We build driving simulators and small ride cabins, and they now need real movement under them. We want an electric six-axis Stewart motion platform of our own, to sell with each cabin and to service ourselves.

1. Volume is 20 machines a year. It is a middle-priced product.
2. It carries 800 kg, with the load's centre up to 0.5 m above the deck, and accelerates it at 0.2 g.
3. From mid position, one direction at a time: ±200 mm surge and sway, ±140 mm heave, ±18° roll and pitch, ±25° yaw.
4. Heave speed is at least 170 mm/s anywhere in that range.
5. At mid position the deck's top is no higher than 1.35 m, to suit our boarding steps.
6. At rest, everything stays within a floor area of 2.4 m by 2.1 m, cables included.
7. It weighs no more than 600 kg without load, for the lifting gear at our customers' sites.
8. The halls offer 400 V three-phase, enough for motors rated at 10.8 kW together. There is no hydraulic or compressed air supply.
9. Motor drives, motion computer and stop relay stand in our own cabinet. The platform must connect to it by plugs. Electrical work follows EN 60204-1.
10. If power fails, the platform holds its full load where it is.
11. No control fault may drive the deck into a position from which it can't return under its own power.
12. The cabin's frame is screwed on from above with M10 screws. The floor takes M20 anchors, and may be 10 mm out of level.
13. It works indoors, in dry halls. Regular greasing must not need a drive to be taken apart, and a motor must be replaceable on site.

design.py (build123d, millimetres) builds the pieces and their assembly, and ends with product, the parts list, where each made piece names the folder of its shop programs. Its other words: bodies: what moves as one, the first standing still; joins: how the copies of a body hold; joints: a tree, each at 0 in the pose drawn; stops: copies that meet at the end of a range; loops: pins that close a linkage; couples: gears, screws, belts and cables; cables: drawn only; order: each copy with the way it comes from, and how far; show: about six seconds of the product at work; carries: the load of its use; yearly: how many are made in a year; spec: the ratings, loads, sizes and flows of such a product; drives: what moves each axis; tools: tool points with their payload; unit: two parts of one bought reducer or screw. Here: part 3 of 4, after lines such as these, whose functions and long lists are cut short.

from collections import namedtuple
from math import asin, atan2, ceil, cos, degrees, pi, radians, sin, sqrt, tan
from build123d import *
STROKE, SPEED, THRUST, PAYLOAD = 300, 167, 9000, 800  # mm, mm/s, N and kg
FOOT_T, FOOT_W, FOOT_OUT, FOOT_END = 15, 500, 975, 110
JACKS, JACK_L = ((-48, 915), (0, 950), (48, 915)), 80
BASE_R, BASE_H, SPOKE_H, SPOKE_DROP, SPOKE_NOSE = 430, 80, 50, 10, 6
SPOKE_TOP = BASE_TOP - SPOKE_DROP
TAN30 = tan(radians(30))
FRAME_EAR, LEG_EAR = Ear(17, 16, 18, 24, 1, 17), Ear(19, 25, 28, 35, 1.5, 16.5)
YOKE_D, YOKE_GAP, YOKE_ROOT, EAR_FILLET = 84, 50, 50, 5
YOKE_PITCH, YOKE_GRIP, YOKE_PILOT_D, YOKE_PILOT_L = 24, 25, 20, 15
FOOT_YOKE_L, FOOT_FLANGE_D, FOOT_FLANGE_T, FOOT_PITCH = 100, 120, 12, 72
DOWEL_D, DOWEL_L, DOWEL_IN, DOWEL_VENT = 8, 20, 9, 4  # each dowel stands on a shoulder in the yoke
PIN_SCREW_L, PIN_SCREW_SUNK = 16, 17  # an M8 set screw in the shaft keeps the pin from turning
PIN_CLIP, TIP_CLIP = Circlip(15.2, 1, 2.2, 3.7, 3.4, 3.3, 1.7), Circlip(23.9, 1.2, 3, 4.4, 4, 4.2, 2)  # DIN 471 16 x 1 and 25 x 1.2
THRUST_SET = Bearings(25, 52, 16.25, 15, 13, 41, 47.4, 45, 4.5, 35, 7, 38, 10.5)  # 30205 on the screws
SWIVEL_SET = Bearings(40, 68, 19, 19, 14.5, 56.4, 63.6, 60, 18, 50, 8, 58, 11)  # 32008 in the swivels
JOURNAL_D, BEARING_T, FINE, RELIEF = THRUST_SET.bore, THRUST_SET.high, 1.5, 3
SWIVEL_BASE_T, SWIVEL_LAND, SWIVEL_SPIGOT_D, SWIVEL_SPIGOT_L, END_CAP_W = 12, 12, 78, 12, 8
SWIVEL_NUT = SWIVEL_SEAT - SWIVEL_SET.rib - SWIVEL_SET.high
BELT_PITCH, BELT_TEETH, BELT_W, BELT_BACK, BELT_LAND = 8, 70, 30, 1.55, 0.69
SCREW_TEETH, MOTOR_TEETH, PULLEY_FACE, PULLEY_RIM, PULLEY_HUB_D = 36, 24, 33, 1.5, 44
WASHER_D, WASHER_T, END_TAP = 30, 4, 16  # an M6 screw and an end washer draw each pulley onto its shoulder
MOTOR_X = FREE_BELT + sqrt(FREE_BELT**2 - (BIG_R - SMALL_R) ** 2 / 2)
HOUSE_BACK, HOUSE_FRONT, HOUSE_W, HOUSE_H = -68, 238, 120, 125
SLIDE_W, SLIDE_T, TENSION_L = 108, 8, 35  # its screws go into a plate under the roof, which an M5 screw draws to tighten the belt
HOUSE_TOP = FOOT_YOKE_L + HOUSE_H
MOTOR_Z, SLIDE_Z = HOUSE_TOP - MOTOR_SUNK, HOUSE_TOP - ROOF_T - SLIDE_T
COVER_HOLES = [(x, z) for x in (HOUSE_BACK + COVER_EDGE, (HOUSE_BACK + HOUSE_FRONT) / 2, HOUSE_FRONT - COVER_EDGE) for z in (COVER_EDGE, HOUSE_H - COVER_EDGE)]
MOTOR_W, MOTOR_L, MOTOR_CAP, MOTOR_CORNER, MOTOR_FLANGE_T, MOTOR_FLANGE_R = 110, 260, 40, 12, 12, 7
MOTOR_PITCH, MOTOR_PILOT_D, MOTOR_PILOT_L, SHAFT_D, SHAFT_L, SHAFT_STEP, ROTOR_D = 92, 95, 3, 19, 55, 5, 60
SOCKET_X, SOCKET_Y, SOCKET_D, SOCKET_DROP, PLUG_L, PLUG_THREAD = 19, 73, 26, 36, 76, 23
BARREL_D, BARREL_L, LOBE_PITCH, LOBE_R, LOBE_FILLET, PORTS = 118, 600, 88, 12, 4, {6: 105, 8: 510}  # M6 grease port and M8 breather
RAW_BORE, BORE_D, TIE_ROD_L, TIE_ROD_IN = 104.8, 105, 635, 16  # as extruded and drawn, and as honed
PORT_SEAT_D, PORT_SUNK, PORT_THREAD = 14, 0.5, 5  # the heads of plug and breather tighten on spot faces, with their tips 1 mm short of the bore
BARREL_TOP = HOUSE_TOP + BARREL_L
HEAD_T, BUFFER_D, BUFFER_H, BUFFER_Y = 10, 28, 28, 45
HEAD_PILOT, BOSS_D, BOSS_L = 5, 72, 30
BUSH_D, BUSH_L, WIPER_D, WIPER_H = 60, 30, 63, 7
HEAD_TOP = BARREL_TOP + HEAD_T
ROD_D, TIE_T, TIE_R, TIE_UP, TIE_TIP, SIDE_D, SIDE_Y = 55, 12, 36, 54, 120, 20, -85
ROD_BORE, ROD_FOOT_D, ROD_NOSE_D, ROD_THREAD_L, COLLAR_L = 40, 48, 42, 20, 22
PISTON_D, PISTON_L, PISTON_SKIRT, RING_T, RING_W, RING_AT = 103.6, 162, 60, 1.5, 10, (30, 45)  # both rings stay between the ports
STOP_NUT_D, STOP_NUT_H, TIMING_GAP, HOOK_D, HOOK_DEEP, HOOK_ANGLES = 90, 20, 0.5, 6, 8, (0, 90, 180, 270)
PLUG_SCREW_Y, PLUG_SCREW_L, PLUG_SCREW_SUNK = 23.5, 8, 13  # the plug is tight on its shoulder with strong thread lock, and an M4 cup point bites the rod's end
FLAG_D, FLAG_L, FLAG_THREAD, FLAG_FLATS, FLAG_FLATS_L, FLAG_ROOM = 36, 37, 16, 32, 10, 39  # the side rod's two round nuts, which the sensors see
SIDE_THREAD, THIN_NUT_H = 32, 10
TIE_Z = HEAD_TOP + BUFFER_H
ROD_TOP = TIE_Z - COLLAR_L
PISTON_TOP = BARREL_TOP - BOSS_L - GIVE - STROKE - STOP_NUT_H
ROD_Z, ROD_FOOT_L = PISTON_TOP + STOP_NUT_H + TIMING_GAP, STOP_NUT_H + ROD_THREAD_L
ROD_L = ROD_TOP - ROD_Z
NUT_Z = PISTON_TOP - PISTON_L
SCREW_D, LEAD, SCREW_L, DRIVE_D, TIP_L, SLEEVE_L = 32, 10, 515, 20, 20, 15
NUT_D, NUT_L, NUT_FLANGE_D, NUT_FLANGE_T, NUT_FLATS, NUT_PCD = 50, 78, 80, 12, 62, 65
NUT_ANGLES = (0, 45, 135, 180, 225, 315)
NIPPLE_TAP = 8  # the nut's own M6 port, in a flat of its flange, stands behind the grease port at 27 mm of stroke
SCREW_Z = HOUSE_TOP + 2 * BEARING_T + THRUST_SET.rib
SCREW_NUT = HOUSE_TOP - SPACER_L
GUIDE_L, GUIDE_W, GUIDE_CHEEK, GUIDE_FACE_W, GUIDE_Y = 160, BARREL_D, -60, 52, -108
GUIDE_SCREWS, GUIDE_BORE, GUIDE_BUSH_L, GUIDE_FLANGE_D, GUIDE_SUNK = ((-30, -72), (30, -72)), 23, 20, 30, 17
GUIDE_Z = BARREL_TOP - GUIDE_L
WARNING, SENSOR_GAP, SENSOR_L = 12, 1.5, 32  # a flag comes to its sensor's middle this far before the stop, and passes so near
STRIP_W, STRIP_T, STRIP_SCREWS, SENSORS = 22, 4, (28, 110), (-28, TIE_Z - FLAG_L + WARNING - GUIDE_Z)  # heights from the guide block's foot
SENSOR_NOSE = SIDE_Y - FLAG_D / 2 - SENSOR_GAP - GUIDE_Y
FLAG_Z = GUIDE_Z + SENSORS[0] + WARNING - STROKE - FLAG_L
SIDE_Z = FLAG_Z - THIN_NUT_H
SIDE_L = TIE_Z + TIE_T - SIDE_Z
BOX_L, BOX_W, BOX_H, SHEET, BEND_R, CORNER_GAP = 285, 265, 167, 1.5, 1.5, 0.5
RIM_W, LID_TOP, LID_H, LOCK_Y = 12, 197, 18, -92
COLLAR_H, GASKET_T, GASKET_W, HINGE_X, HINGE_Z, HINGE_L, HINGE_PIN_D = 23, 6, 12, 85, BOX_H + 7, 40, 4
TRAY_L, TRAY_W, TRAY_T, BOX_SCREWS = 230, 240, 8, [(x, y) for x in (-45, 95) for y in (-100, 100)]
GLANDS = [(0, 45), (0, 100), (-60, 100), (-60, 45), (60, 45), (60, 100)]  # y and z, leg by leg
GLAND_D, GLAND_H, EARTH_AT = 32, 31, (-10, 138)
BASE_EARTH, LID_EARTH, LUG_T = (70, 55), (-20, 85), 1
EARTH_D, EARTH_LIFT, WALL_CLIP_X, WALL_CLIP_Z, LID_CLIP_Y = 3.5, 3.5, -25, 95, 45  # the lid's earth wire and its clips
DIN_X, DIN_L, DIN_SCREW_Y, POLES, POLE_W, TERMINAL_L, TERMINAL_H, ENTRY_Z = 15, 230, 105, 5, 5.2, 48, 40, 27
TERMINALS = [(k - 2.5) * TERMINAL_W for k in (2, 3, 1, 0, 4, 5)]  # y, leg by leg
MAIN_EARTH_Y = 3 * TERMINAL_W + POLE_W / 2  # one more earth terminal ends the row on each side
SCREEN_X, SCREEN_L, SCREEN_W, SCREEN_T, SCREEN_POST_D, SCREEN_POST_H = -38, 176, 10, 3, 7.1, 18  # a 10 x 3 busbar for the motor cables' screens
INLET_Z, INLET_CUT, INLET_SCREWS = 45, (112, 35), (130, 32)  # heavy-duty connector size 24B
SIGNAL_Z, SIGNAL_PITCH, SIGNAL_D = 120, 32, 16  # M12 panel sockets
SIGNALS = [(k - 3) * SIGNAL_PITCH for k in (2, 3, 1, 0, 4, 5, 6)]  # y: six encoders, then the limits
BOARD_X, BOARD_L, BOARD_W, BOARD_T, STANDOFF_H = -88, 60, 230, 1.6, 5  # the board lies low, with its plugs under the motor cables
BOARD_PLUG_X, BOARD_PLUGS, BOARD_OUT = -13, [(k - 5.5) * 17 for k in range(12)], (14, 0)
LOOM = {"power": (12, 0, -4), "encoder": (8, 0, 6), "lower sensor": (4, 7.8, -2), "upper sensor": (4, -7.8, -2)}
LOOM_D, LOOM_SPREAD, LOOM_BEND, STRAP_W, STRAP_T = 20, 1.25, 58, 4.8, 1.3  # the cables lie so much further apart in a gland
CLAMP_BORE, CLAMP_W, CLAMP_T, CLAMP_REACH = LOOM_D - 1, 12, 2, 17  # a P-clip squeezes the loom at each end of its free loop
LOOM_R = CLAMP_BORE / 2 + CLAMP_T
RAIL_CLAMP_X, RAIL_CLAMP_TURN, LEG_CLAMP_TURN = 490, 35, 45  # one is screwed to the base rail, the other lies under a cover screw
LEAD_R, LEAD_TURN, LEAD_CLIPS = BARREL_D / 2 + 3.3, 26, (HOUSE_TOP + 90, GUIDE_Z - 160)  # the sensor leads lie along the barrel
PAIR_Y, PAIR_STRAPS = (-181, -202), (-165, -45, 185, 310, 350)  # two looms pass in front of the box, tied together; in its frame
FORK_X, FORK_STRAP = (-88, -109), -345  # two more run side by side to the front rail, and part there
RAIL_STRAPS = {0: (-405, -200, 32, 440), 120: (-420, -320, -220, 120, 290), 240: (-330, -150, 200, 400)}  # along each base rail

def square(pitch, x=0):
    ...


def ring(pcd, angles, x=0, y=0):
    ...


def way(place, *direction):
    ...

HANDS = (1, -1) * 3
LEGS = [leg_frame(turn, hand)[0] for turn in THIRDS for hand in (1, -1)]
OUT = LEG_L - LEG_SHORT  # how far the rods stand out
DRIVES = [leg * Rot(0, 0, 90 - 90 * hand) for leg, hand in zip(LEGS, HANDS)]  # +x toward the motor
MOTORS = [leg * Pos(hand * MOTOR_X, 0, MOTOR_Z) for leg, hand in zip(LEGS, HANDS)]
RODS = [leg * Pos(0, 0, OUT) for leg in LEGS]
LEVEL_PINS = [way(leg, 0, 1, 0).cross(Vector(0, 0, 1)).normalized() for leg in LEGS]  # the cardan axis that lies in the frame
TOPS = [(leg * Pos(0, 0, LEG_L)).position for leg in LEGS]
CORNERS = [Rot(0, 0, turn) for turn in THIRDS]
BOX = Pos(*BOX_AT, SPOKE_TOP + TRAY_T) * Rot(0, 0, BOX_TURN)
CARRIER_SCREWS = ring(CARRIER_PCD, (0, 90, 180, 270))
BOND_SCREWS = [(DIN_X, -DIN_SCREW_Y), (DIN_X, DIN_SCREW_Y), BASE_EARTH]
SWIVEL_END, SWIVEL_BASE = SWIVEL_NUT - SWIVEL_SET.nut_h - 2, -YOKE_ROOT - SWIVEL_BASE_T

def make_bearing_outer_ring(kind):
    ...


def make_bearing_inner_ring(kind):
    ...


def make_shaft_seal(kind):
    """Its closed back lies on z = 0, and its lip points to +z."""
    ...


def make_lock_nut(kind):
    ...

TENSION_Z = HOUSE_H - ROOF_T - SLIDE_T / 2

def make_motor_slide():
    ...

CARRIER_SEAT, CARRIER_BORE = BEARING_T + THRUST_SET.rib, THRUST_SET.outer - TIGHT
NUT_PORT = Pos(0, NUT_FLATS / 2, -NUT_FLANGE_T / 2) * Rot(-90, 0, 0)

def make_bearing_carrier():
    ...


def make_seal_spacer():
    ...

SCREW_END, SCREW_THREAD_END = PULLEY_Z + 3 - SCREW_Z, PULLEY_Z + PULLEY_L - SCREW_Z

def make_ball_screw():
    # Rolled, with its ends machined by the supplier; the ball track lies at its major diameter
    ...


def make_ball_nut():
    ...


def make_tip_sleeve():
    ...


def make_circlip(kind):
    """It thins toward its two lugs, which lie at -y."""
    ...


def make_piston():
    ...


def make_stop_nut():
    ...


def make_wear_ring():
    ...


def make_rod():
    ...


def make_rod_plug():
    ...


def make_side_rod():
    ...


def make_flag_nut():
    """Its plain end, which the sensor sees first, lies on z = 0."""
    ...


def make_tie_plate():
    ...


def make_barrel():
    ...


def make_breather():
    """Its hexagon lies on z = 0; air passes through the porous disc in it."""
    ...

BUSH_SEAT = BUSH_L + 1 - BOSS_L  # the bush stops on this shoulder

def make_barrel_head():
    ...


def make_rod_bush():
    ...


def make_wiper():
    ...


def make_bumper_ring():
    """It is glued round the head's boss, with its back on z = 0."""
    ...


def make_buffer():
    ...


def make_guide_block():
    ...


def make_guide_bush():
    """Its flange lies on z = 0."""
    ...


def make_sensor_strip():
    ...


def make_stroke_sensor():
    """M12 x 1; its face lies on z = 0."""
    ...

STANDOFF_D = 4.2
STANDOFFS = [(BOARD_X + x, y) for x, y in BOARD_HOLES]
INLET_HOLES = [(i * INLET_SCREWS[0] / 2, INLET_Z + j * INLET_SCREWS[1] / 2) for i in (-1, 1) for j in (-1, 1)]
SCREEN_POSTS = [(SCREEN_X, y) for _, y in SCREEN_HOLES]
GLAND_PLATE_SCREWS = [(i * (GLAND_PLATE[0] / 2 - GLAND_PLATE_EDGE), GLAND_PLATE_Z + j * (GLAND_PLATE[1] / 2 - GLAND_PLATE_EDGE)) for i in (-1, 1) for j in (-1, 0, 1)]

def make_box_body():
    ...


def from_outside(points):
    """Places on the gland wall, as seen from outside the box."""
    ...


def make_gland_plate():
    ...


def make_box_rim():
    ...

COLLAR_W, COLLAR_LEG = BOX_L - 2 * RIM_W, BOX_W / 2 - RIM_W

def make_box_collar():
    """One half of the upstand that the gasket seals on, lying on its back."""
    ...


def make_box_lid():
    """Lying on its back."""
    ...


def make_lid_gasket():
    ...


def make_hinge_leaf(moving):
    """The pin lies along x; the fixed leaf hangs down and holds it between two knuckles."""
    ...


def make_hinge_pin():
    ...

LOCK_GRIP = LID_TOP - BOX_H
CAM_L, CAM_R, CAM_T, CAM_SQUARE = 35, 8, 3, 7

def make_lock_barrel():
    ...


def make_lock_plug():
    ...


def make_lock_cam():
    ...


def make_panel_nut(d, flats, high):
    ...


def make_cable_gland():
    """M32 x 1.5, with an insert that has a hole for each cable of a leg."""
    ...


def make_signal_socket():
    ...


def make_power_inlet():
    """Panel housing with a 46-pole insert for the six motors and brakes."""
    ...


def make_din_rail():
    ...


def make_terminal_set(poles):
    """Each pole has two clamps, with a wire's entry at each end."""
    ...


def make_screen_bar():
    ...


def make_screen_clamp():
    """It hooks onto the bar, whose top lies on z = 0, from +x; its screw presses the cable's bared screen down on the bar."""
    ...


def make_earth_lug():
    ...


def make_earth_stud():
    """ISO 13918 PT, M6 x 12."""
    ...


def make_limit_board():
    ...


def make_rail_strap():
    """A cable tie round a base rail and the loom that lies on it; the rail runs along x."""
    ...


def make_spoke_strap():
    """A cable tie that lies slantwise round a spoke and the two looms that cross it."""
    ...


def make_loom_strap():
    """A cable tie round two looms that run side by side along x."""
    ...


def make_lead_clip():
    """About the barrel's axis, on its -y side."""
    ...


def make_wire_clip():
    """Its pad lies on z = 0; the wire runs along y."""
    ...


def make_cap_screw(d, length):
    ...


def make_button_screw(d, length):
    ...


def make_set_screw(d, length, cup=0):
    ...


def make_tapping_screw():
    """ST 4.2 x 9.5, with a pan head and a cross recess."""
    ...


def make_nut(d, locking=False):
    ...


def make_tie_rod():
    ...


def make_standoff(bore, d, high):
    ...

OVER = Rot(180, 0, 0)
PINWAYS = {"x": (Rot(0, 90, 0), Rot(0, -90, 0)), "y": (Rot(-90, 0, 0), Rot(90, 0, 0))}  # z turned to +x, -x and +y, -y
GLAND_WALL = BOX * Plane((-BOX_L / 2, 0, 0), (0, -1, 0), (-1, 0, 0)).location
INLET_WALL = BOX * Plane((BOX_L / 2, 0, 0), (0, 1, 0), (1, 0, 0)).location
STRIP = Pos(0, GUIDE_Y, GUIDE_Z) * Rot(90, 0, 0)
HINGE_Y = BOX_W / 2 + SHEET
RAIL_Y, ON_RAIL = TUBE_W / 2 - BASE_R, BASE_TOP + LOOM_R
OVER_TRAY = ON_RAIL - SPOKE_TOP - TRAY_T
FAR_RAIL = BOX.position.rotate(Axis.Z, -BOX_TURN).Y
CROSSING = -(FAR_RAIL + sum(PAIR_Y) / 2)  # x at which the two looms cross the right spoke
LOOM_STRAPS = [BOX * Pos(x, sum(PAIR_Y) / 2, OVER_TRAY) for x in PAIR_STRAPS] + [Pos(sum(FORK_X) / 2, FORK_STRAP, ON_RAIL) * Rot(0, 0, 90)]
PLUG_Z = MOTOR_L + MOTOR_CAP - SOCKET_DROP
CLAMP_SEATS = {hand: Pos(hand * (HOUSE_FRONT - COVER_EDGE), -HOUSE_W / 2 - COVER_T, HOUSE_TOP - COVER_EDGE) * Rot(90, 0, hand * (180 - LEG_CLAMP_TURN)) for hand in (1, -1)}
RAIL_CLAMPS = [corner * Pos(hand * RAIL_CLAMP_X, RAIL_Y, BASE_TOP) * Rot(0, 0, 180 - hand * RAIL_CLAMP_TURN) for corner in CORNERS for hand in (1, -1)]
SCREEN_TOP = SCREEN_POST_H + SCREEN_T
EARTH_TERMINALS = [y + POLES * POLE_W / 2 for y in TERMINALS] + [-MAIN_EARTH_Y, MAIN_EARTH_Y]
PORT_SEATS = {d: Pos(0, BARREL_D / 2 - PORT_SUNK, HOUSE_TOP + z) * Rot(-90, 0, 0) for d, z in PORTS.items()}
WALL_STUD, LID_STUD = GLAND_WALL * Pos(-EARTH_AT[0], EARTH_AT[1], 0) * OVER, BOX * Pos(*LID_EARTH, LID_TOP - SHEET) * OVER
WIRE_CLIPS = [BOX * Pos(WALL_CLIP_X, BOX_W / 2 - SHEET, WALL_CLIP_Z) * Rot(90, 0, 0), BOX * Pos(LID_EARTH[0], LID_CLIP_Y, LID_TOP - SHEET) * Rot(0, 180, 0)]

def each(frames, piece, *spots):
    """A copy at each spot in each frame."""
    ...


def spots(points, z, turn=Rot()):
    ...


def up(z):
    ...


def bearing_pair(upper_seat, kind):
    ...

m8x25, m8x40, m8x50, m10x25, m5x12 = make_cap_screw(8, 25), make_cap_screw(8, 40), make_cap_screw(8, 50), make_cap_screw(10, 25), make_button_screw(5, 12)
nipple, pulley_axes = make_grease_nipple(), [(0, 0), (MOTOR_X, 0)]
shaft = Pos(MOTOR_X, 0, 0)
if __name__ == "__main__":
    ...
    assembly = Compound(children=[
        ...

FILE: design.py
        *each(DRIVES, make_cap_screw(8, 35), *spots(square(MOTOR_PITCH, MOTOR_X), MOTOR_Z + MOTOR_FLANGE_T)),  # Motor screw
        *each(DRIVES, make_motor_slide(), shaft * up(SLIDE_Z)),  # Motor slide
        *each(DRIVES, make_cap_screw(5, TENSION_L), Pos(HOUSE_FRONT, 0, FOOT_YOKE_L + TENSION_Z) * PINWAYS["x"][0]),  # Tension screw
        *each(DRIVES, make_bearing_carrier(), up(HOUSE_TOP)),  # Bearing carrier
        *each(DRIVES, m8x40, *spots(CARRIER_SCREWS, HOUSE_TOP + YOKE_GRIP)),  # Carrier screw
        *each(DRIVES, make_bearing_outer_ring(THRUST_SET), *bearing_pair(HOUSE_TOP + CARRIER_SEAT, THRUST_SET)),  # Thrust bearing outer ring
        *each(DRIVES, make_bearing_inner_ring(THRUST_SET), *bearing_pair(HOUSE_TOP + CARRIER_SEAT, THRUST_SET)),  # Thrust bearing inner ring
        *each(DRIVES, make_shaft_seal(THRUST_SET), up(SCREW_NUT + 0.8)),  # Carrier seal
        *each(DRIVES, make_seal_spacer(), up(SCREW_NUT)),  # Seal spacer
        *each(DRIVES, make_lock_nut(THRUST_SET), up(SCREW_NUT) * OVER),  # Thrust lock nut
        *each(DRIVES, make_ball_screw(), up(SCREW_Z)),  # Ball screw
        *each(DRIVES, make_tip_sleeve(), up(SCREW_Z + SCREW_L)),  # Tip sleeve
        *each(DRIVES, make_circlip(TIP_CLIP), up(SCREW_Z + SCREW_L + SLEEVE_L + 0.15)),  # Tip circlip
        *each(RODS, make_ball_nut(), up(NUT_Z)),  # Ball nut
        *each(RODS, make_piston(), up(NUT_Z)),  # Piston
        *each(RODS, m8x25, *spots(ring(NUT_PCD, NUT_ANGLES), NUT_Z - NUT_FLANGE_T, OVER)),  # Piston screw
        *each(RODS, make_wear_ring(), *[up(NUT_Z + z + 0.1) for z in RING_AT]),  # Wear ring
        *each(RODS, nipple, up(NUT_Z) * NUT_PORT),  # Piston nipple
        *each(RODS, make_rod(), up(ROD_Z)),  # Rod
        *each(RODS, make_stop_nut(), up(PISTON_TOP)),  # Stop nut
        *each(RODS, make_rod_plug(), up(ROD_TOP)),  # Rod plug
        *each(RODS, make_set_screw(4, PLUG_SCREW_L, 2), Pos(0, PLUG_SCREW_Y, ROD_TOP + PLUG_SCREW_L)),  # Plug screw
        *each(RODS, make_tie_plate(), up(TIE_Z)),  # Tie plate
        *each(RODS, m8x50, *spots(square(YOKE_PITCH), TIE_Z + TIE_T + YOKE_GRIP)),  # Upper yoke screw
        *each(RODS, make_side_rod(), Pos(0, SIDE_Y, SIDE_Z)),  # Side rod
        *each(RODS, make_flag_nut(), Pos(0, SIDE_Y, TIE_Z - FLAG_L), Pos(0, SIDE_Y, FLAG_Z + FLAG_L) * OVER),  # Flag nut
        *each(RODS, make_nut(SIDE_D), Pos(0, SIDE_Y, SIDE_Z)),  # Side rod nut
        *each(LEGS, make_barrel(), up(HOUSE_TOP)),  # Barrel
        *each(LEGS, make_button_screw(6, PORT_THREAD), PORT_SEATS[6]),  # Grease plug
        *each(LEGS, make_breather(), PORT_SEATS[8]),  # Breather
        *each([leg * Rot(0, 0, hand * LEAD_TURN) for leg, hand in zip(LEGS, HANDS)], make_lead_clip(), *map(up, LEAD_CLIPS)),  # Lead clip
        *each(LEGS, make_tie_rod(), *spots(square(LOBE_PITCH), HOUSE_TOP - TIE_ROD_IN + TIE_ROD_L)),  # Tie rod
        *each(LEGS, make_nut(8), *spots(square(LOBE_PITCH), HEAD_TOP)),  # Tie rod nut
        *each(LEGS, make_barrel_head(), up(BARREL_TOP)),  # Barrel head
        *each(LEGS, make_rod_bush(), up(BARREL_TOP + BUSH_SEAT - BUSH_L)),  # Rod bush
        *each(LEGS, make_wiper(), up(HEAD_TOP - WIPER_H)),  # Rod wiper
        *each(LEGS, make_bumper_ring(), up(BARREL_TOP - HEAD_PILOT) * OVER),  # Bumper ring
        *each(LEGS, make_buffer(), Pos(0, BUFFER_Y, HEAD_TOP), Pos(0, -BUFFER_Y, HEAD_TOP)),  # Buffer
        *each(LEGS, make_guide_block(), up(GUIDE_Z)),  # Guide block
        *each(LEGS, m8x25, *spots(GUIDE_SCREWS, HEAD_TOP)),  # Guide screw
        *each(LEGS, make_guide_bush(), Pos(0, SIDE_Y, BARREL_TOP - GUIDE_SUNK), Pos(0, SIDE_Y, GUIDE_Z) * OVER),  # Guide bush
        *each(LEGS, make_sensor_strip(), STRIP),  # Sensor strip
        *each(LEGS, m5x12, *[STRIP * Pos(0, z, STRIP_T) for z in STRIP_SCREWS]),  # Strip screw
        *each(LEGS, make_stroke_sensor(), *[STRIP * Pos(0, z, -SENSOR_NOSE) for z in SENSORS]),  # Limit sensor
        *each(LEGS, make_panel_nut(12, 17, 4), *[STRIP * Pos(0, z, STRIP_T) for z in SENSORS]),  # Sensor nut
        BOX * make_box_body(),  # Box body-1
        BOX * up(BOX_H) * make_box_rim(),  # Box rim-1
        *each([BOX, BOX * Rot(0, 0, 180)], make_box_collar(), Pos(0, COLLAR_LEG, BOX_H + SHEET + COLLAR_H / 2) * Rot(90, 0, 0)),  # Box collar
        BOX * up(LID_TOP) * Rot(0, 180, 0) * make_box_lid(),  # Box lid-1
        BOX * up(LID_TOP - SHEET - GASKET_T) * make_lid_gasket(),  # Lid gasket-1
        *each([BOX], make_hinge_leaf(False), *spots([(-HINGE_X, HINGE_Y), (HINGE_X, HINGE_Y)], HINGE_Z)),  # Hinge fixed leaf
        *each([BOX], make_hinge_leaf(True), *spots([(-HINGE_X, HINGE_Y), (HINGE_X, HINGE_Y)], HINGE_Z)),  # Hinge moving leaf
        *each([BOX], make_hinge_pin(), *spots([(x - HINGE_L / 2, HINGE_Y) for x in (-HINGE_X, HINGE_X)], HINGE_Z, Rot(0, 90, 0))),  # Hinge pin
        BOX * Pos(0, LOCK_Y, LID_TOP) * make_lock_barrel(),  # Lock barrel-1
        BOX * Pos(0, LOCK_Y, LID_TOP) * make_lock_plug(),  # Lock plug-1
        BOX * Pos(0, LOCK_Y, BOX_H) * make_lock_cam(),  # Lock cam-1
        BOX * Pos(0, LOCK_Y, BOX_H - CAM_T) * OVER * make_button_screw(5, 10),  # Cam screw-1
        BOX * Pos(0, LOCK_Y, LID_TOP - SHEET) * OVER * make_panel_nut(19, 22, 3),  # Lock nut-1
        *each([BOX], make_button_screw(6, 8), *spots(BOX_SCREWS, SHEET)),  # Box screw
        *each([BOX], make_button_screw(6, 10), *spots(BOND_SCREWS, SHEET + LUG_T)),  # Bonding screw
        GLAND_WALL * make_gland_plate(),  # Gland plate-1
        *each([GLAND_WALL], make_tapping_screw(), *spots(from_outside(GLAND_PLATE_SCREWS), SHEET)),  # Gland plate screw
        *each([GLAND_WALL], make_cable_gland(), *spots(from_outside(GLANDS), SHEET)),  # Cable gland
        *each([GLAND_WALL], make_panel_nut(GLAND_D, 36, 4), *spots(from_outside(GLANDS), 0, OVER)),  # Gland nut
        WALL_STUD * up(-SHEET) * OVER * make_button_screw(6, 16),  # Earth screw-1
        LID_STUD * make_earth_stud(),  # Earth stud-1
        *each([WALL_STUD * up(SHEET), LID_STUD * up(1) * Rot(0, 0, 90), BOX * Pos(*BASE_EARTH, SHEET) * Rot(0, 0, 90)], make_earth_lug()),  # Earth lug
        *each([WALL_STUD * up(SHEET), LID_STUD * up(1)], make_nut(6, True), up(LUG_T)),  # Earth nut
        *each(WIRE_CLIPS, make_wire_clip()),  # Wire clip
        *each([INLET_WALL], make_signal_socket(), *spots([(y, SIGNAL_Z) for y in SIGNALS], 0)),  # Signal socket
        *each([INLET_WALL], make_panel_nut(SIGNAL_D, 19, 2.8), *spots([(y, SIGNAL_Z) for y in SIGNALS], -SHEET, OVER)),  # Socket nut
        INLET_WALL * Pos(0, INLET_Z, 0) * make_power_inlet(),  # Power connector-1
        *each([INLET_WALL], make_cap_screw(4, 8), *spots(INLET_HOLES, -SHEET, OVER)),  # Connector screw
        BOX * Pos(DIN_X, 0, SHEET) * make_din_rail(),  # Terminal rail-1
        *each([BOX], make_terminal_set(POLES), *spots([(DIN_X, y - POLE_W / 2) for y in TERMINALS], SHEET)),  # Terminal block
        *each([BOX], make_terminal_set(1), *spots([(DIN_X, y) for y in EARTH_TERMINALS], SHEET)),  # Earth terminal
        *each([BOX], make_standoff(4, SCREEN_POST_D, SCREEN_POST_H), *spots(SCREEN_POSTS, 0)),  # Screen bar standoff
        BOX * Pos(SCREEN_X, 0, SCREEN_TOP - SCREEN_T / 2) * make_screen_bar(),  # Screen bar-1
        *each([BOX], make_button_screw(4, 10), *spots(SCREEN_POSTS, SCREEN_TOP)),  # Screen bar screw
        *each([BOX], make_screen_clamp(), *spots([(SCREEN_X, y) for y in TERMINALS], SCREEN_TOP)),  # Screen clamp

        *each([BOX], make_standoff(3, STANDOFF_D, STANDOFF_H), *spots(STANDOFFS, 0)),  # Board standoff
        BOX * Pos(BOARD_X, 0, STANDOFF_H) * make_limit_board(),  # Limit board-1
        *each([BOX], make_button_screw(3, 6), *spots(STANDOFFS, STANDOFF_H + BOARD_T)),  # Board screw
        *[Rot(0, 0, turn) * Pos(x, RAIL_Y, FOOT_T + BASE_H / 2) * strap for strap in [make_rail_strap()] for turn, places in RAIL_STRAPS.items() for x in places],  # Cable tie
        Pos(CROSSING, -CROSSING * TAN30, SPOKE_TOP - SPOKE_H / 2) * make_spoke_strap(),  # Spoke tie-1
        *each(LOOM_STRAPS, make_loom_strap()),  # Loom tie
    ])


# ---------------------------------------------------------------- pieces


def made(material, finish, *names, **words):
    return {name: {"folder": name.lower().replace(" ", "_"), "material": material, "finish": finish, **words} for name in names}


def bought(what, material, finish, grams, *threads, **words):
    return {"bought": what, "material": material, "finish": finish, "grams": grams, **({"threads": list(threads)} if threads else {}), **words}


def standard(what, finish, *names):
    return {name: {"bought": what, "finish": finish} for name in names}


def thread(male, d, pitch, start, end, x=0, y=0):
    return {"male": male, "d": d, "pitch": pitch, "from": [x, y, start], "to": [x, y, end]}


MOTOR = "AC servo motor 110 flange, 400 V, 1.8 kW, 11.5 N m, 1500 rpm, with holding brake 16 N m 24 V, absolute encoder and thermal protector"
BALL_SCREW = f"ball screw and nut {SCREW_D} x {LEAD}, thread {SCREW_L} long, 47.1 kN"
BEARINGS = {"Swivel": ("taper roller bearing 32008, 40 x 68 x 19", 89, 181), "Thrust": ("taper roller bearing 30205, 25 x 52 x 16.25", 50, 100)}
CAM_LOCK = "cam lock 19 x 30, keyed alike"
BLACK, BLUED, ZINC = "#1d1e22 paint", "blackened steel", "zinc steel"
GREY = "#b9bdb4 paint"

PIECES = {
    **made("mild steel S235", BLACK, "Foot plate", "Base rail", "Base spoke", "Box tray"),
    **made("mild steel S235", "#33383a paint", "Short rail", "Long rail", "Cross rail", "Top spoke", "Joint plate"),
    **made("alloy steel 42CrMo4", BLUED, "Leg yoke", "Foot yoke", "Flange yoke", "Cross block"),
    **made("alloy steel 42CrMo4", BLUED, "Swivel yoke", threads=[thread(True, SWIVEL_SET.bore, FINE, SWIVEL_END, SWIVEL_NUT - RELIEF / 2)]),
    **made("hardened shaft steel", "ground steel", "Cross shaft", "Cross pin"),
    **made("steel C45", BLUED, "Swivel housing", "Bearing carrier"),
    **made("steel C45", "bright steel", "Seal spacer"),
    **made("mild steel S235", ZINC, "Motor slide", "End washer"),
    **made("steel C45", ZINC, "Flag nut", threads=[thread(False, SIDE_D, FINE, FLAG_L - FLAG_THREAD, FLAG_L)]),
    **made("steel C45", ZINC, "Rod plug", threads=[thread(True, ROD_NOSE_D, FINE, -ROD_THREAD_L, -RELIEF)]),
    **made("steel C45", BLUED, "Tie plate", threads=[thread(False, SIDE_D, FINE, 0, TIE_T, y=SIDE_Y)]),
    **made("hardened shaft steel", "chrome", "Rod", threads=[thread(True, ROD_FOOT_D, FINE, -ROD_FOOT_L, -RELIEF), thread(False, ROD_NOSE_D, FINE, ROD_L - ROD_THREAD_L - 1, ROD_L)]),
    **made("hardened shaft steel", "chrome", "Side rod", threads=[thread(True, SIDE_D, FINE, 0, SIDE_THREAD), thread(True, SIDE_D, FINE, SIDE_L - SIDE_THREAD, SIDE_L)]),
    **made("aluminium 7075-T6", "aluminium", "Piston", threads=[thread(False, ROD_FOOT_D, FINE, PISTON_L - ROD_THREAD_L, PISTON_L)]),
    **made("aluminium 6061-T6", BLACK, "Belt housing", "Barrel head", "Guide block"),
    **made("aluminium 6063-T6", "aluminium", "Barrel"),
    **made("aluminium 5052-H32", "aluminium", "Side cover"),
    **made("mild steel S235", BLACK, "Sensor strip"),
    **made("acetal (POM)", "white plastic", "Tip sleeve"),
    **made("TPU", "#e8c21c rubber", "Bumper ring"),
    **made("steel DC01", GREY, "Box body", "Box rim", "Box collar", "Box lid"),
    **made("foam", "dark grey foam", "Lid gasket"),
    **made("FR4", "green plastic", "Limit board"),
    **made("steel C45", BLUED, "Stop nut", threads=[thread(False, ROD_FOOT_D, FINE, 0, STOP_NUT_H)]),
    **made("steel DC01", GREY, "Gland plate"),
    **made("copper", "tin", "Screen bar"),
    "Motor case": bought(MOTOR, "aluminium, steel and copper", "#17181b paint", 8800),
    "Motor encoder cap": bought(MOTOR, "aluminium", "aluminium", 700, *[thread(True, PLUG_THREAD, 1, PLUG_Z - 10, PLUG_Z, x, SOCKET_Y) for x in (-SOCKET_X, SOCKET_X)]),
    "Motor rotor": bought(MOTOR, "steel and magnets", "bright steel", 2900, thread(False, 6, 1, -SHAFT_L, END_TAP - SHAFT_L)),
    "Motor plug": bought("circular plug M23, keyed, 630 V 28 A, shielded", "brass", "nickel", 110, thread(False, PLUG_THREAD, 1, -10.5, 0)),  # the encoder's has a signal insert
    "Ball screw": bought(BALL_SCREW, "bearing steel", "bright steel", 3450, thread(True, JOURNAL_D, FINE, SCREW_THREAD_END, SCREW_NUT - SCREW_Z - 1), thread(False, 6, 1, SCREW_END, SCREW_END + END_TAP)),
    "Ball nut": bought(BALL_SCREW, "bearing steel", "grey steel", 935, {"male": False, "d": 6, "pitch": 1, "from": NUT_PORT.position, "to": (NUT_PORT * up(-NIPPLE_TAP)).position}),
    "Screw pulley": bought(f"timing pulley HTD 8M, 8 mm pitch, {SCREW_TEETH} teeth, {BELT_W} wide, bore {DRIVE_D} with keyway, no flanges", "steel C45", BLUED, 1560),
    "Motor pulley": bought(f"timing pulley HTD 8M, 8 mm pitch, {MOTOR_TEETH} teeth, {BELT_W} wide, bore {SHAFT_D} with keyway", "steel C45", BLUED, 790),
    "Timing belt": bought(f"timing belt HTD 8M, 8 mm pitch, {BELT_W} wide, endless, {BELT_TEETH * BELT_PITCH} long, {BELT_TEETH} teeth", "rubber", "black rubber", 80, flexible=True),
    "Parallel key": bought("parallel key DIN 6885 A 6 x 6 x 25", "steel C45", "bright steel", 7),
    **{f"{place} bearing outer ring": bought(what, "bearing steel 100Cr6", "ground steel", grams) for place, (what, grams, _) in BEARINGS.items()},
    **{f"{place} bearing inner ring": bought(what, "bearing steel 100Cr6", "ground steel", grams) for place, (what, _, grams) in BEARINGS.items()},
    **{f"{place} seal": bought(f"shaft seal {kind.seal_d} x {kind.outer} x {kind.seal_w}, NBR", "rubber NBR", "black rubber", grams) for place, kind, grams in (("Swivel", SWIVEL_SET, 27), ("Carrier", THRUST_SET, 18))},
    **{f"{place} lock nut": bought(f"self-locking shaft nut M{kind.bore} x {FINE}", "steel", ZINC, grams, thread(False, kind.bore, FINE, 0, kind.nut_h))
       for place, kind, grams in (("Swivel", SWIVEL_SET, 110), ("Thrust", THRUST_SET, 45))},
    "Swivel end cap": bought(f"sealing end cap {SWIVEL_SET.outer} x {END_CAP_W}, NBR on a steel cup", "rubber NBR", "black rubber", 30),
    **{f"{place} nipple": bought("funnel grease nipple M6, DIN 3405 A", "steel", ZINC, 1.8, thread(True, 6, 1, -5.5, 0)) for place in ("Swivel", "Piston")},
    **{name: bought(f"flanged composite bush {ear.bore} x {ear.seat} x {ear.long}, flange {ear.flange}", "mild steel strip with sintered bronze and PTFE lining", "tin-plated steel", grams)
       for name, ear, grams in (("Pin bush", FRAME_EAR, 8.3), ("Shaft bush", LEG_EAR, 19.4))},
    "Plug screw": bought(f"cup point set screw DIN 916, M4 x {PLUG_SCREW_L}, 45H", "steel", BLUED, 0.6, thread(True, 4, 0.7, -PLUG_SCREW_L, 0)),
    "Pin circlip": bought("shaft circlip DIN 471 16 x 1, groove 15.2 x 1.1", "spring steel", BLUED, 0.76, flexible=True),
    "Tip circlip": bought("shaft circlip DIN 471 25 x 1.2, groove 23.9 x 1.3", "spring steel", BLUED, 2, flexible=True),
    "Wear ring": bought("piston guide strip 10 x 1.5 for bore 105", "PTFE", "grey plastic", 9, flexible=True),
    "Rod bush": bought("wrapped bush 55 x 60 x 30, PTFE lined", "steel, bronze and PTFE", "bronze", 100),
    "Rod wiper": bought("press-in rod wiper 55 x 63 x 7/10, polyurethane lip in a steel case", "TPU", "black rubber", 16),
    "Breather": bought("flat breather plug M8, hexagon 11, with a sintered bronze disc", "brass", "nickel", 3.5, thread(True, 8, 1.25, -PORT_THREAD, 0)),
    "Guide bush": bought("flanged plastic plain bearing 20 x 23 x 21.5, E10 when fitted", "PA6-GF30", "dark grey plastic", 3.5),
    "Buffer": bought("polyurethane buffer 28 x 28, 95 Shore A, with stud M6 x 12", "TPU", "#e8c21c rubber", 22, thread(True, 6, 1, -12, 0)),
    "Limit sensor": bought("inductive proximity switch M12 x 1, PNP normally closed, 24 V, 3 mm, flush", "brass", "nickel", 22, thread(True, 12, 1, 0, SENSOR_L)),
    "Sensor nut": bought("panel nut M12 x 1", "brass", "nickel", 4, thread(False, 12, 1, 0, 4)),
    "Hinge fixed leaf": bought("weld-on hinge leaf 40, two knuckles", "mild steel S235", GREY, 12),
    "Hinge moving leaf": bought("weld-on hinge leaf 40, one knuckle", "mild steel S235", GREY, 10),
    "Lock barrel": bought(CAM_LOCK, "zinc", "black paint", 29, thread(True, 19, 1, 0.2 - LOCK_GRIP, 0)),
    "Lock plug": bought(CAM_LOCK, "zinc", "black paint", 24, thread(False, 5, 0.8, -LOCK_GRIP - CAM_T, 12 - LOCK_GRIP - CAM_T)),
    "Lock cam": bought("ramped cam 35 with square hole, for a cam lock", "steel", ZINC, 10),
    "Lock nut": bought("panel nut M19 x 1", "steel", ZINC, 3, thread(False, 19, 1, 0, 3)),
    "Cable gland": bought("brass cable gland M32 x 1.5 with four-hole insert", "brass", "nickel", 95, thread(True, GLAND_D, FINE, -8, 0)),
    "Gland nut": bought("panel nut M32 x 1.5", "brass", "nickel", 11, thread(False, GLAND_D, FINE, 0, 4)),
    "Signal socket": bought("panel socket M12, A-coded, 17 poles, 30 V 1.5 A", "brass", "nickel", 24, thread(True, SIGNAL_D, FINE, -10, 0)),
    "Socket nut": bought("panel nut M16 x 1.5", "brass", "nickel", 3, thread(False, SIGNAL_D, FINE, 0, 2.8)),
    "Power connector": bought("heavy-duty connector size 24B, keyed, 46 poles and earth, 500 V 16 A", "aluminium", "grey paint", 310, *[thread(False, 4, 0.7, 0, 8, x, y - INLET_Z) for x, y in INLET_HOLES]),
    "Terminal rail": bought(f"top-hat rail EN 60715 35 x 7.5, {DIN_L} long", "steel", ZINC, 85),
    "Terminal block": bought(f"rail terminal block, {POLES} poles, 2.5 mm2, 800 V 24 A", "PA6 V0", "grey plastic", 46),
    "Earth terminal": bought("protective earth rail terminal, green-yellow, to 4 mm2, its metal foot bonds to the rail, IEC 60947-7-2", "PA6 V0", "#9bbf2a plastic", 12),
    "Screen clamp": bought("screen clamp for cables of 3 to 14 mm on a 10 x 3 busbar, with knurled screw", "steel", ZINC, 28),
    "Earth stud": bought("weld stud M6 x 12, ISO 13918 PT, steel 4.8, copper plated", "mild steel S235", "copper plated steel", 2.3, thread(True, 6, 1, 2, 12)),
    "Loom clamp": bought(f"rubber-lined P-clip {CLAMP_BORE} x {CLAMP_W}, DIN 3016", "steel", ZINC, 10),
    "Lead clip": bought("self-adhesive clip for two 4 mm leads", "PA6", "black plastic", 1),
    "Wire clip": bought("self-adhesive clip for a 3.5 mm wire", "PA6", "white plastic", 1),
    "Earth lug": bought("ring terminal M6 for 2.5 mm2 earth wire", "copper", "tin", 2),
    **{name: bought("cable tie 4.8 x 370, nylon, 220 N", "PA6", "white plastic", 2, flexible=True) for name in ("Cable tie", "Spoke tie", "Loom tie")},
    **standard(f"ISO4017 M16x{JACK_L}", BLUED, "Levelling screw"),
    **standard("ISO4032 M16", ZINC, "Levelling nut"),
    **standard(f"ISO4035 M{SIDE_D}x{FINE}", ZINC, "Side rod nut"),
    **standard("ISO4762 M10x25", BLUED, "Swivel screw", "Flange screw"),
    **standard("ISO4762 M8x25", BLUED, "Piston screw", "Guide screw"),
    **standard("ISO4762 M8x30", BLUED, "Lower yoke screw"),
    **standard("ISO4762 M8x35", BLUED, "Motor screw"),
    **standard("ISO4762 M8x40", BLUED, "Carrier screw"),
    **standard("ISO4762 M8x50", BLUED, "Upper yoke screw"),
    **standard("ISO4762 M6x20", BLUED, "Pulley screw"),
    **standard(f"ISO4762 M5x{TENSION_L}", BLUED, "Tension screw"),
    **standard("ISO4762 M4x8", ZINC, "Connector screw"),
    **standard("ISO7380 M5x10", ZINC, "Cam screw"),
    **standard("ISO7380 M5x12", ZINC, "Cover screw", "Strip screw", "Rail screw"),
    **standard("ISO7380 M6x8", ZINC, "Box screw"),
    **standard("ISO7380 M6x10", ZINC, "Bonding screw"),
    **standard("ISO7380 M6x16", ZINC, "Earth screw"),
    **standard("ISO7380 M4x10", ZINC, "Screen bar screw"),
    **standard("TAPPING 4.2x9.5", ZINC, "Gland plate screw"),
    **standard("ISO7380 M3x6", ZINC, "Board screw"),
    **standard(f"ISO4026 M8x{PIN_SCREW_L}", BLUED, "Cross pin screw"),
    **standard(f"ISO7380 M6x{PORT_THREAD}", BLUED, "Grease plug"),
    **standard("ISO7040 M6", ZINC, "Earth nut"),
    **standard(f"ISO2338 {DOWEL_D}x{DOWEL_L}", "ground steel", "Flange dowel"),
    **standard(f"ISO2338 {HINGE_PIN_D}x{HINGE_L}", "stainless steel", "Hinge pin"),
    **standard("ISO4032 M8", BLUED, "Tie rod nut"),
    **standard(f"ROD M8x{TIE_ROD_L}", ZINC, "Tie rod"),
    **standard(f"STANDOFF M3x{STANDOFF_H}", ZINC, "Board standoff"),
    **standard(f"STANDOFF M4x{SCREEN_POST_H}", ZINC, "Screen bar standoff"),
}

# ---------------------------------------------------------------- bodies, joins and joints

PER_LEG = {"Swivel screw": 4, "Swivel bearing outer ring": 2, "Swivel bearing inner ring": 2, "Pin bush": 2, "Shaft bush": 2, "Lower yoke screw": 4, "Side cover": 2, "Cover screw": 2 * len(COVER_HOLES),
           "End washer": 2, "Pulley screw": 2, "Motor plug": 2, "Motor screw": 4, "Carrier screw": 4, "Thrust bearing outer ring": 2, "Thrust bearing inner ring": 2, "Piston screw": len(NUT_ANGLES),
           "Wear ring": 2, "Upper yoke screw": 4, "Flag nut": 2, "Lead clip": 2, "Tie rod": 4, "Tie rod nut": 4, "Buffer": 2, "Guide screw": 2, "Guide bush": 2, "Strip screw": 2, "Limit sensor": 2,
           "Sensor nut": 2, "Pin circlip": 2}
SIX, THREE = range(6), range(3)
UPPER = 6  # the crosses at the top follow the six at the base


def of(leg, *names):
    """One leg's copies of these pieces; (name, 0, 1) takes only its first and second."""
    copies = []
    for name, *which in [[name] if isinstance(name, str) else name for name in names]:
        count = PER_LEG.get(name, 1)
        copies += [f"{name}-{leg * count + k + 1}" for k in which or range(count)]
    return copies


def every(name, count):
    return [f"{name}-{k + 1}" for k in range(count)]


def nth(name, k):
    return f"{name}-{k % 3 + 1}"


def leg_bodies(k):
    cross = ("Cross block", "Cross shaft", "Cross pin", "Cross pin screw", "Pin circlip")
    return {
        f"swivel {k + 1}": of(k, "Swivel yoke", "Swivel bearing inner ring", "Swivel lock nut", "Pin bush"),
        f"lower cross {k + 1}": of(k, *cross),
        f"barrel {k + 1}": of(k, "Foot yoke", "Shaft bush", "Loom clamp", "Lead clip", "Belt housing", "Lower yoke screw", "Side cover", "Cover screw", "Timing belt", "Motor case", "Motor encoder cap", "Motor plug",
                              "Motor screw", "Motor slide", "Tension screw", "Bearing carrier", "Carrier screw", "Thrust bearing outer ring", "Carrier seal", "Barrel", "Grease plug", "Breather",
                              "Tie rod", "Tie rod nut", "Barrel head", "Rod bush", "Rod wiper", "Bumper ring", "Buffer", "Guide block", "Guide screw", "Guide bush", "Sensor strip", "Strip screw",
                              "Limit sensor", "Sensor nut"),
        f"screw {k + 1}": of(k, "Ball screw", "Thrust bearing inner ring", "Seal spacer", "Thrust lock nut", "Parallel key", "Screw pulley", ("End washer", 0), ("Pulley screw", 0), "Tip sleeve", "Tip circlip"),
        f"rotor {k + 1}": of(k, "Motor rotor", "Motor pulley", ("End washer", 1), ("Pulley screw", 1)),
        f"rod {k + 1}": of(k, "Rod", "Ball nut", "Piston", "Piston screw", "Piston nipple", "Stop nut", "Wear ring", "Rod plug", "Plug screw", "Tie plate", "Upper yoke screw", "Side rod", "Flag nut",
                           "Side rod nut", "Leg yoke") + of(k + UPPER, "Shaft bush"),
        f"upper cross {k + 1}": of(k + UPPER, *cross),
    }


TOP_FRAME = [copy for name in ("Joint plate", "Short rail", "Long rail", "Cross rail", "Top spoke") for copy in every(name, 3)]
BODIES = {
    "base": every("Base rail", 3),
    **{name: copies for k in SIX for name, copies in leg_bodies(k).items()},
    "platform": TOP_FRAME + every("Flange yoke", 3) + every("Flange screw", 12) + every("Flange dowel", 6) + [copy for k in SIX for copy in of(k + UPPER, "Pin bush")],
    "lid": ["Box lid-1", "Lid gasket-1", *every("Hinge moving leaf", 2), "Lock barrel-1", "Lock nut-1", "Earth stud-1", "Earth lug-2", "Earth nut-2", "Wire clip-2"],
    "lock": ["Lock plug-1", "Lock cam-1", "Cam screw-1"],
}


def joined(kind, host, copies):
    return [[copy, host, kind] for copy in copies]


def frame_welds(k):
    # MAG welds all round, without their beads
    return [*joined("weld", nth("Base rail", k), [nth("Base rail", k + 1), *[nth(name, k + j) for name in ("Foot plate", "Base spoke") for j in (1, 2)]]),
            *joined("weld", nth("Base spoke", k), [nth("Base spoke", k + 1), "Box tray-1"]),
            *joined("weld", nth("Long rail", k), [nth(name, k + j) for name in ("Short rail", "Cross rail") for j in (0, 1)]),
            *joined("weld", nth("Top spoke", k), [nth("Top spoke", k + 1), nth("Cross rail", k)]),
            *joined("weld", nth("Joint plate", k), [nth("Short rail", k), nth("Cross rail", k)])]


def leg_joins(k):
    seats = {"Swivel housing": of(k, "Swivel bearing outer ring", "Swivel seal", "Swivel end cap"), "Swivel yoke": of(k, "Swivel bearing inner ring", "Pin bush"),
             "Foot yoke": of(k, "Shaft bush"), "Leg yoke": of(k + UPPER, "Shaft bush"),
             "Bearing carrier": of(k, "Thrust bearing outer ring", "Carrier seal"), "Ball screw": of(k, "Thrust bearing inner ring"),
             "Barrel head": of(k, "Rod bush", "Rod wiper"), "Guide block": of(k, "Guide bush")}
    return [*[join for host, copies in seats.items() for join in joined("press", *of(k, host), copies)],
            *joined("press", nth("Flange yoke", k // 2), of(k + UPPER, "Pin bush") + of(k, "Flange dowel")),
            *[[*of(cross, "Cross shaft", "Cross block"), "press"] for cross in (k, k + UPPER)],
            *[join for cross in (k, k + UPPER) for join in joined("snap", *of(cross, "Cross pin"), of(cross, "Pin circlip"))], [*of(k, "Tip circlip", "Ball screw"), "snap"],
            [*of(k, "Bumper ring", "Barrel head"), "glue"], *joined("glue", *of(k, "Barrel"), of(k, "Lead clip"))]


STRAP_RAILS = [turn // 120 for turn, places in RAIL_STRAPS.items() for _ in places]
# Each screw on a leg or rail that has no lock nut, but for the grease plug, is set with medium thread lock
JOINS = [
    *[join for k in THREE for join in frame_welds(k)],
    *[join for k in SIX for join in leg_joins(k)],
    *joined("weld", "Box body-1", ["Box rim-1", *every("Hinge fixed leaf", 2)]),  # TIG
    *joined("weld", "Box rim-1", every("Box collar", 2)),
    *joined("weld", "Box lid-1", [*every("Hinge moving leaf", 2), "Earth stud-1"]),
    *[[f"Hinge pin-{k}", f"Hinge fixed leaf-{k}", "press"] for k in (1, 2)],
    *joined("glue", "Box lid-1", ["Lid gasket-1", "Wire clip-2"]),
    ["Wire clip-1", "Box body-1", "glue"],
    *joined("press", "Box body-1", every("Board standoff", len(STANDOFFS)) + every("Screen bar standoff", len(SCREEN_POSTS))),
    *joined("snap", "Terminal rail-1", every("Terminal block", 6) + every("Earth terminal", len(EARTH_TERMINALS))),
    *joined("clamp", "Screen bar-1", every("Screen clamp", 6)),
    *[[f"Cable tie-{n + 1}", nth("Base rail", k), "tie"] for n, k in enumerate(STRAP_RAILS)],
    ["Spoke tie-1", "Base spoke-3", "tie"],
]

Z_UP = Vector(0, 0, 1)
ALONG = [way(leg, 0, 0, 1) for leg in LEGS]
ACROSS = [way(leg, 0, 1, 0) for leg in LEGS]


def hinge(name, on, moves, at, axis, **words):
    return {"name": name, "type": "hinge", "on": on, "moves": moves, "at": at, "axis": axis, **words}


def leg_joints(k):
    # Swivel and cardan hinges only follow the legs: their ranges are what the legs' metal stops allow, in any mix of lengths
    n, low, high = k + 1, LEGS[k].position, TOPS[k]
    return [hinge(f"swivel {n}", "base", f"swivel {n}", low, Z_UP, range=[-46, 46]),
            hinge(f"lower pitch {n}", f"swivel {n}", f"lower cross {n}", low, LEVEL_PINS[k], range=[-24, 24]),
            hinge(f"lower yaw {n}", f"lower cross {n}", f"barrel {n}", low, ACROSS[k], range=[-29, 29]),
            {"name": f"leg {n}", "type": "slide", "on": f"barrel {n}", "moves": f"rod {n}", "at": (LEGS[k] * up(BARREL_TOP)).position, "axis": ALONG[k], "range": [-OUT, STROKE - OUT]},
            hinge(f"screw {n}", f"barrel {n}", f"screw {n}", (LEGS[k] * up(SCREW_Z)).position, ALONG[k]),
            hinge(f"rotor {n}", f"barrel {n}", f"rotor {n}", MOTORS[k].position, ALONG[k]),
            hinge(f"upper yaw {n}", f"rod {n}", f"upper cross {n}", high, ACROSS[k], range=[-45, 45])]


JOINTS = [
    *[joint for k in SIX for joint in leg_joints(k)],
    hinge("upper pitch 1", "upper cross 1", "platform", TOPS[0], LEVEL_PINS[0], range=[-50, 50]),
    hinge("lock", "lid", "lock", (BOX * Pos(0, LOCK_Y, LID_TOP)).position, Z_UP, range=[0, 90], holds_by=["Lock barrel-1", "Lock plug-1"]),
    hinge("lid", "base", "lid", (BOX * Pos(0, HINGE_Y, HINGE_Z)).position, way(BOX, -1, 0, 0), range=[0, 180], after={"lock": 90}, holds_by="hand"),
]
BUSH_REACH = (YOKE_GAP + FRAME_EAR.long) / 2
LOOPS = [{"between": ["platform", f"upper cross {k + 1}"], "at": TOPS[k] + LEVEL_PINS[k] * side * BUSH_REACH, "axis": LEVEL_PINS[k]} for k in SIX[1:] for side in (-1, 1)]

# ---------------------------------------------------------------- cables


def run(body, frame, corners, bend):
    """Stations along straight runs with round corners."""
    points = [(frame * Pos(*corner)).position for corner in corners]
    ways = [(b - a).normalized() for a, b in zip(points, points[1:])]
    line = [[body, points[0], ways[0]]]
    for corner, before, after in zip(points[1:], ways, ways[1:]):
        turn = before.get_angle(after)
        start, inward = corner - before * bend * tan(radians(turn / 2)), (after - before * before.dot(after)).normalized()
        steps = ceil(turn / 50)
        for a in [radians(turn * k / steps) for k in range(steps + 1)]:
            line.append([body, start + (before * sin(a) + inward * (1 - cos(a))) * bend, before * cos(a) + inward * sin(a)])
    return line + [[body, points[-1], ways[-1]]]


def station(body, frame, point, heading):
    return [body, (frame * Pos(*point)).position, way(frame, *heading).normalized()]


def s_bend(start, end):
    """Two equal arcs between two stations that have one heading."""
    (body, a, heading), b = start, end[1]
    chord = (b - a).normalized()
    return [start, [body, (a + b) / 2, chord * 2 * chord.dot(heading) - heading], end]


def tied(stations):
    """Adds a station wherever a straight run passes through a loom tie."""
    line = stations[:1]
    for (body, start, heading), end in zip(stations, stations[1:]):
        ties = [(way_to.dot(heading), way_to.cross(heading).length) for strap in LOOM_STRAPS for way_to in [strap.position - start]]
        line += [[body, start + heading * along, heading] for along, aside in sorted(ties) if aside < LOOM_R and 0 < along < (end[1] - start).length and end[2].get_angle(heading) < 1] + [end]
    return line


def in_loom(stations, upward, across, above):
    """The stations of a cable that lies across and above the middle of its loom."""
    sides = [upward.cross(heading).normalized() for _, _, heading in stations]
    return [[body, point + side * across + heading.cross(side) * above, heading] for (body, point, heading), side in zip(stations, sides)]


def cable(d, finish, *stations):
    return {"d": d, "finish": finish, "through": list(stations)}


# The looms' corners: beside the box in its frame, then on a rail in that rail's frame
LOOM_PATHS = [([(-315, 0, 45), (-285, -155, 50)], [(FORK_X[0], -285), (FORK_X[0], RAIL_Y)]),
              ([(-335, 0, 100), (-302, -168, 68)], [(FORK_X[1], -300), (FORK_X[1], RAIL_Y)]),
              ([(-240, -60, 100), (-240, PAIR_Y[0], OVER_TRAY)], [(FAR_RAIL + PAIR_Y[0], RAIL_Y)]),
              ([(-262, -60, 45), (-262, PAIR_Y[1], OVER_TRAY)], [(FAR_RAIL + PAIR_Y[1], RAIL_Y)]),
              ([(-265, 60, 45)], [(115, RAIL_Y)]),
              ([(-255, 60, 100)], [(40, RAIL_Y)])]
LOOP_X = RAIL_CLAMP_X - CLAMP_REACH / sin(radians(RAIL_CLAMP_TURN))  # the loom turns off its rail
# The free loop between the two P-clips is 660 long. Its cables are drag chain grades for 7.5 d, R90 at most; it lies at R140, and at R104 or more in any pose.
# Place and heading at a third of it in the rail's frame, and at two thirds in the leg's
LOOP_LOW, LOOP_HIGH = ((614, -586, 57), (6, -16, -3)), ((238, -84, 2), (13, 2, 18))
HEADER_TOP = STANDOFF_H + BOARD_T + 7.7
GAP_X, GAP_Z = {"power": 72, "encoder": 88}, HOUSE_TOP + 24  # between barrel and motor
GLAND_IN, GLAND_OUT = 8 - SHEET - BOX_L / 2, -GLAND_H - SHEET - BOX_L / 2  # x of each gland's two ends
ENTRY_IN, ENTRY_OUT = DIN_X + TERMINAL_L / 2, DIN_X - TERMINAL_L / 2  # x of the terminals' entries, from the inlet and to the legs
INLET_BACK, SOCKET_BACK = BOX_L / 2 - 12, BOX_L / 2 - 10
SCREEN_OUT, RISE_X, RISE_BEND = SCREEN_X - 7, (-57, -81, -122), 44  # each motor cable rises from its screen clamp at once, clear of the board's plugs
LOW_ROW = min(z for _, z in GLANDS)


def in_box(k, kind, y, z):
    """From its terminal, socket or header to its place y, z in the gland."""
    gland = station("base", BOX, (GLAND_IN, y, z), (-1, 0, 0))
    if kind == "power":
        terminal, clamp = (station("base", BOX, (x, TERMINALS[k], ENTRY_Z), (-1, 0, 0)) for x in (ENTRY_OUT, SCREEN_OUT))
        if GLANDS[k][1] > LOW_ROW:
            return [terminal, *s_bend(clamp, gland)]
        corners = zip((ENTRY_OUT, *RISE_X, GLAND_IN), (TERMINALS[k],) * 3 + (y, y), (ENTRY_Z, ENTRY_Z, z, z, z))
        return run("base", BOX, corners, RISE_BEND)
    if kind == "encoder":
        return [station("base", BOX, (SOCKET_BACK, SIGNALS[k], SIGNAL_Z), (-1, 0, 0)), gland]
    header = BOARD_PLUGS[2 * (2, 3, 1, 0, 4, 5)[k] + (y > GLANDS[k][0])]
    return [station("base", BOX, (BOARD_X + BOARD_PLUG_X, header, HEADER_TOP), (0, 0, 1)), gland]


def on_leg(kind):
    """A cable's corners from the P-clip to its plug or sensor, on a right-hand leg."""
    _, across, above = LOOM[kind]
    x0, y0, z0 = (CLAMP_SEATS[1] * Pos(0, CLAMP_REACH - across, LOOM_R - above)).position
    z = GAP_Z + LOOM_SPREAD * across
    start = [(x0, y0, z0), (x0 - (z - z0) / tan(radians(LEG_CLAMP_TURN)), y0, z)]
    if kind in GAP_X:
        x, plug = GAP_X[kind], MOTOR_X + (SOCKET_X if kind == "encoder" else -SOCKET_X)
        return [*start, (x, y0, z), (x, SOCKET_Y + 45, z), (plug, SOCKET_Y, z + 85), (plug, SOCKET_Y, MOTOR_Z + PLUG_Z - PLUG_L)]
    upper = kind == "upper sensor"
    (x, y), z_end, tail = ring(2 * LEAD_R, [LEAD_TURN - 90 + (-2 if upper else 2)])[0], GUIDE_Z + SENSORS[upper], GUIDE_Y - SENSOR_L + SENSOR_NOSE
    on_guide = [(x, GUIDE_Y - 4, high) for high in (GUIDE_Z - 50, z_end - 80)] if upper else [(x, GUIDE_Y - 20, z_end - 75)]
    return [*start, (GAP_X["power"], y0, z), (x, y, z), (x, y, LEAD_CLIPS[1] + 25), *on_guide, (0, tail - 22, z_end - 40), (0, tail - 22, z_end), (0, tail, z_end)]


def leg_cable(k, kind):
    hand, rail, (y, z), barrel = HANDS[k], CORNERS[k // 2], GLANDS[k], f"barrel {k + 1}"
    d, across, above = LOOM[kind]
    beside_box, on_rail = LOOM_PATHS[k]

    def handed(points):
        return [(hand * x, y, z) for x, y, z in points]

    in_gland = y - LOOM_SPREAD * hand * across, z + LOOM_SPREAD * above
    corners = [BOX * Pos(*p) for p in [(GLAND_OUT, y, z), *beside_box]] + [rail * Pos(*p, ON_RAIL) for p in [*on_rail, (hand * LOOP_X, RAIL_Y)]] + [RAIL_CLAMPS[k] * Pos(0, CLAMP_REACH, LOOM_R)]
    on_base = tied(run("base", Pos(), [corner.position for corner in corners], LOOM_BEND)[2:]) + [station("base", rail, *handed(LOOP_LOW))]
    return cable(d, "black rubber", *in_box(k, kind, *in_gland), station("base", BOX, (GLAND_OUT, *in_gland), (-1, 0, 0)), *in_loom(on_base, Z_UP, hand * across, above),
                 *in_loom([station(barrel, LEGS[k], *handed(LOOP_HIGH))], ACROSS[k], hand * across, above), *run(barrel, LEGS[k], handed(on_leg(kind)), 4 * d + 4))


EARTH_WIRE, EARTH_BEND = "#9bbf2a plastic", 14


def box_cable(d, finish, start, heading, end, arrival):
    return cable(d, finish, station("base", BOX, start, heading), station("base", BOX, end, arrival))


def earth_wire(d, *corners):
    return cable(d, EARTH_WIRE, *run("base", BOX, corners, EARTH_BEND))


# Supply, from the drive cabinet, which holds the six servo drives, the motion controller and the two-channel stop relay:
#   motors: 3 x 400 V from one drive each, 4.5 A rated and 9 A peak; power connector (16 A) - terminal block - 4 x 1.5 mm2 cores of the shielded "power" cable - M23 plug
#   brakes, in the motors: 24 V 1 A each from the drive's brake output, cut by the stop relay; power connector - terminal block - 2 x 0.75 mm2 cores of the same cable and plug
#   encoders: 5 V 0.15 A and serial data from each drive; one signal socket each - "encoder" cable, with its screen on both shells - M23 plug
#   limit sensors: 24 V 0.5 A through the seventh signal socket and the limit board's fuse; "lower sensor" and "upper sensor" cables; each signal goes to its drive's limit input
#   earth, with one wire in each clamp (EN 60204-1): eight earth terminals are bonded by the rail. Six take a motor's core from the connector and on to the leg;
#     the seventh a 4 mm2 wire from the connector's earth contact and the box's wire; the eighth the wires of lid and base
#   screens: each power cable keeps its screen up to the terminals, where a clamp presses it onto the bar that stands on the earthed floor
WALL_LUG_X, FLOOR_LUG_Z = SHEET + 2.5 - BOX_L / 2, SHEET + 2.5
CABLES = [
    *[leg_cable(k, kind) for k in SIX for kind in LOOM],
    *[box_cable(d, "black rubber", (ENTRY_IN, y + side, ENTRY_Z), (1, 0, 0), (INLET_BACK, 0.55 * y, INLET_Z + rise), (1, 0, 0)) for y in TERMINALS for d, side, rise in ((9, 5, -7), (5, -10, 7))],
    box_cable(7, "grey rubber", (BOARD_X + BOARD_OUT[0], BOARD_OUT[1], HEADER_TOP), (0, 0, 1), (SOCKET_BACK, SIGNALS[6], SIGNAL_Z), (1, 0, 0)),
    box_cable(4, EARTH_WIRE, (ENTRY_IN, -MAIN_EARTH_Y, ENTRY_Z), (1, 0, 0), (INLET_BACK, 5 - INLET_CUT[0] / 2, INLET_Z), (1, 0, 0)),
    earth_wire(EARTH_D, (WALL_LUG_X, EARTH_AT[0] - 20, EARTH_AT[1]), (WALL_LUG_X, -DIN_SCREW_Y, EARTH_AT[1]), (WALL_CLIP_X, -DIN_SCREW_Y, EARTH_AT[1]), (WALL_CLIP_X, -MAIN_EARTH_Y, ENTRY_Z),
               (ENTRY_OUT, -MAIN_EARTH_Y, ENTRY_Z)),
    earth_wire(EARTH_D, (BASE_EARTH[0], BASE_EARTH[1] + 20, FLOOR_LUG_Z), (BASE_EARTH[0], MAIN_EARTH_Y, FLOOR_LUG_Z), (ENTRY_IN + 12, MAIN_EARTH_Y, ENTRY_Z), (ENTRY_IN, MAIN_EARTH_Y, ENTRY_Z)),
    cable(EARTH_D, EARTH_WIRE, *run("base", BOX, [(ENTRY_OUT, MAIN_EARTH_Y, ENTRY_Z), (WALL_CLIP_X, MAIN_EARTH_Y, ENTRY_Z), (WALL_CLIP_X, DIN_SCREW_Y, ENTRY_Z + 15)], EARTH_BEND),
          station("base", WIRE_CLIPS[0], (0, 0, EARTH_LIFT), (0, 1, 0)),
          station("lid", BOX, (LID_EARTH[0], -25, 160), (0, -0.5, 1)), station("lid", WIRE_CLIPS[1], (0, 0, EARTH_LIFT), (0, 1, 0)),  # slack for the lid's swing
          station("lid", BOX, (LID_EARTH[0], LID_EARTH[1] - 20, LID_TOP - SHEET - EARTH_LIFT), (0, 1, 0))),
]

# ---------------------------------------------------------------- order of assembly


def put(copies, source=None, travel=60):
    return {"put": copies, **({"from": source, "travel": travel} if source is not None else {})}


def led(copies, *moves):
    """Moves from its place outward."""
    return {"put": copies, "path": list(moves)}


def one_by_one(copies, source, travel=60):
    return [put([copy], source, travel) for copy in copies]


def group(name, source, travel, *steps):
    return [{"group": name, "steps": list(steps)}, put(["@" + name], source, travel)]


def both_ends(copies, axis, travel=60):
    return [put(copies[:1], axis, travel), put(copies[1:], -axis, travel)]
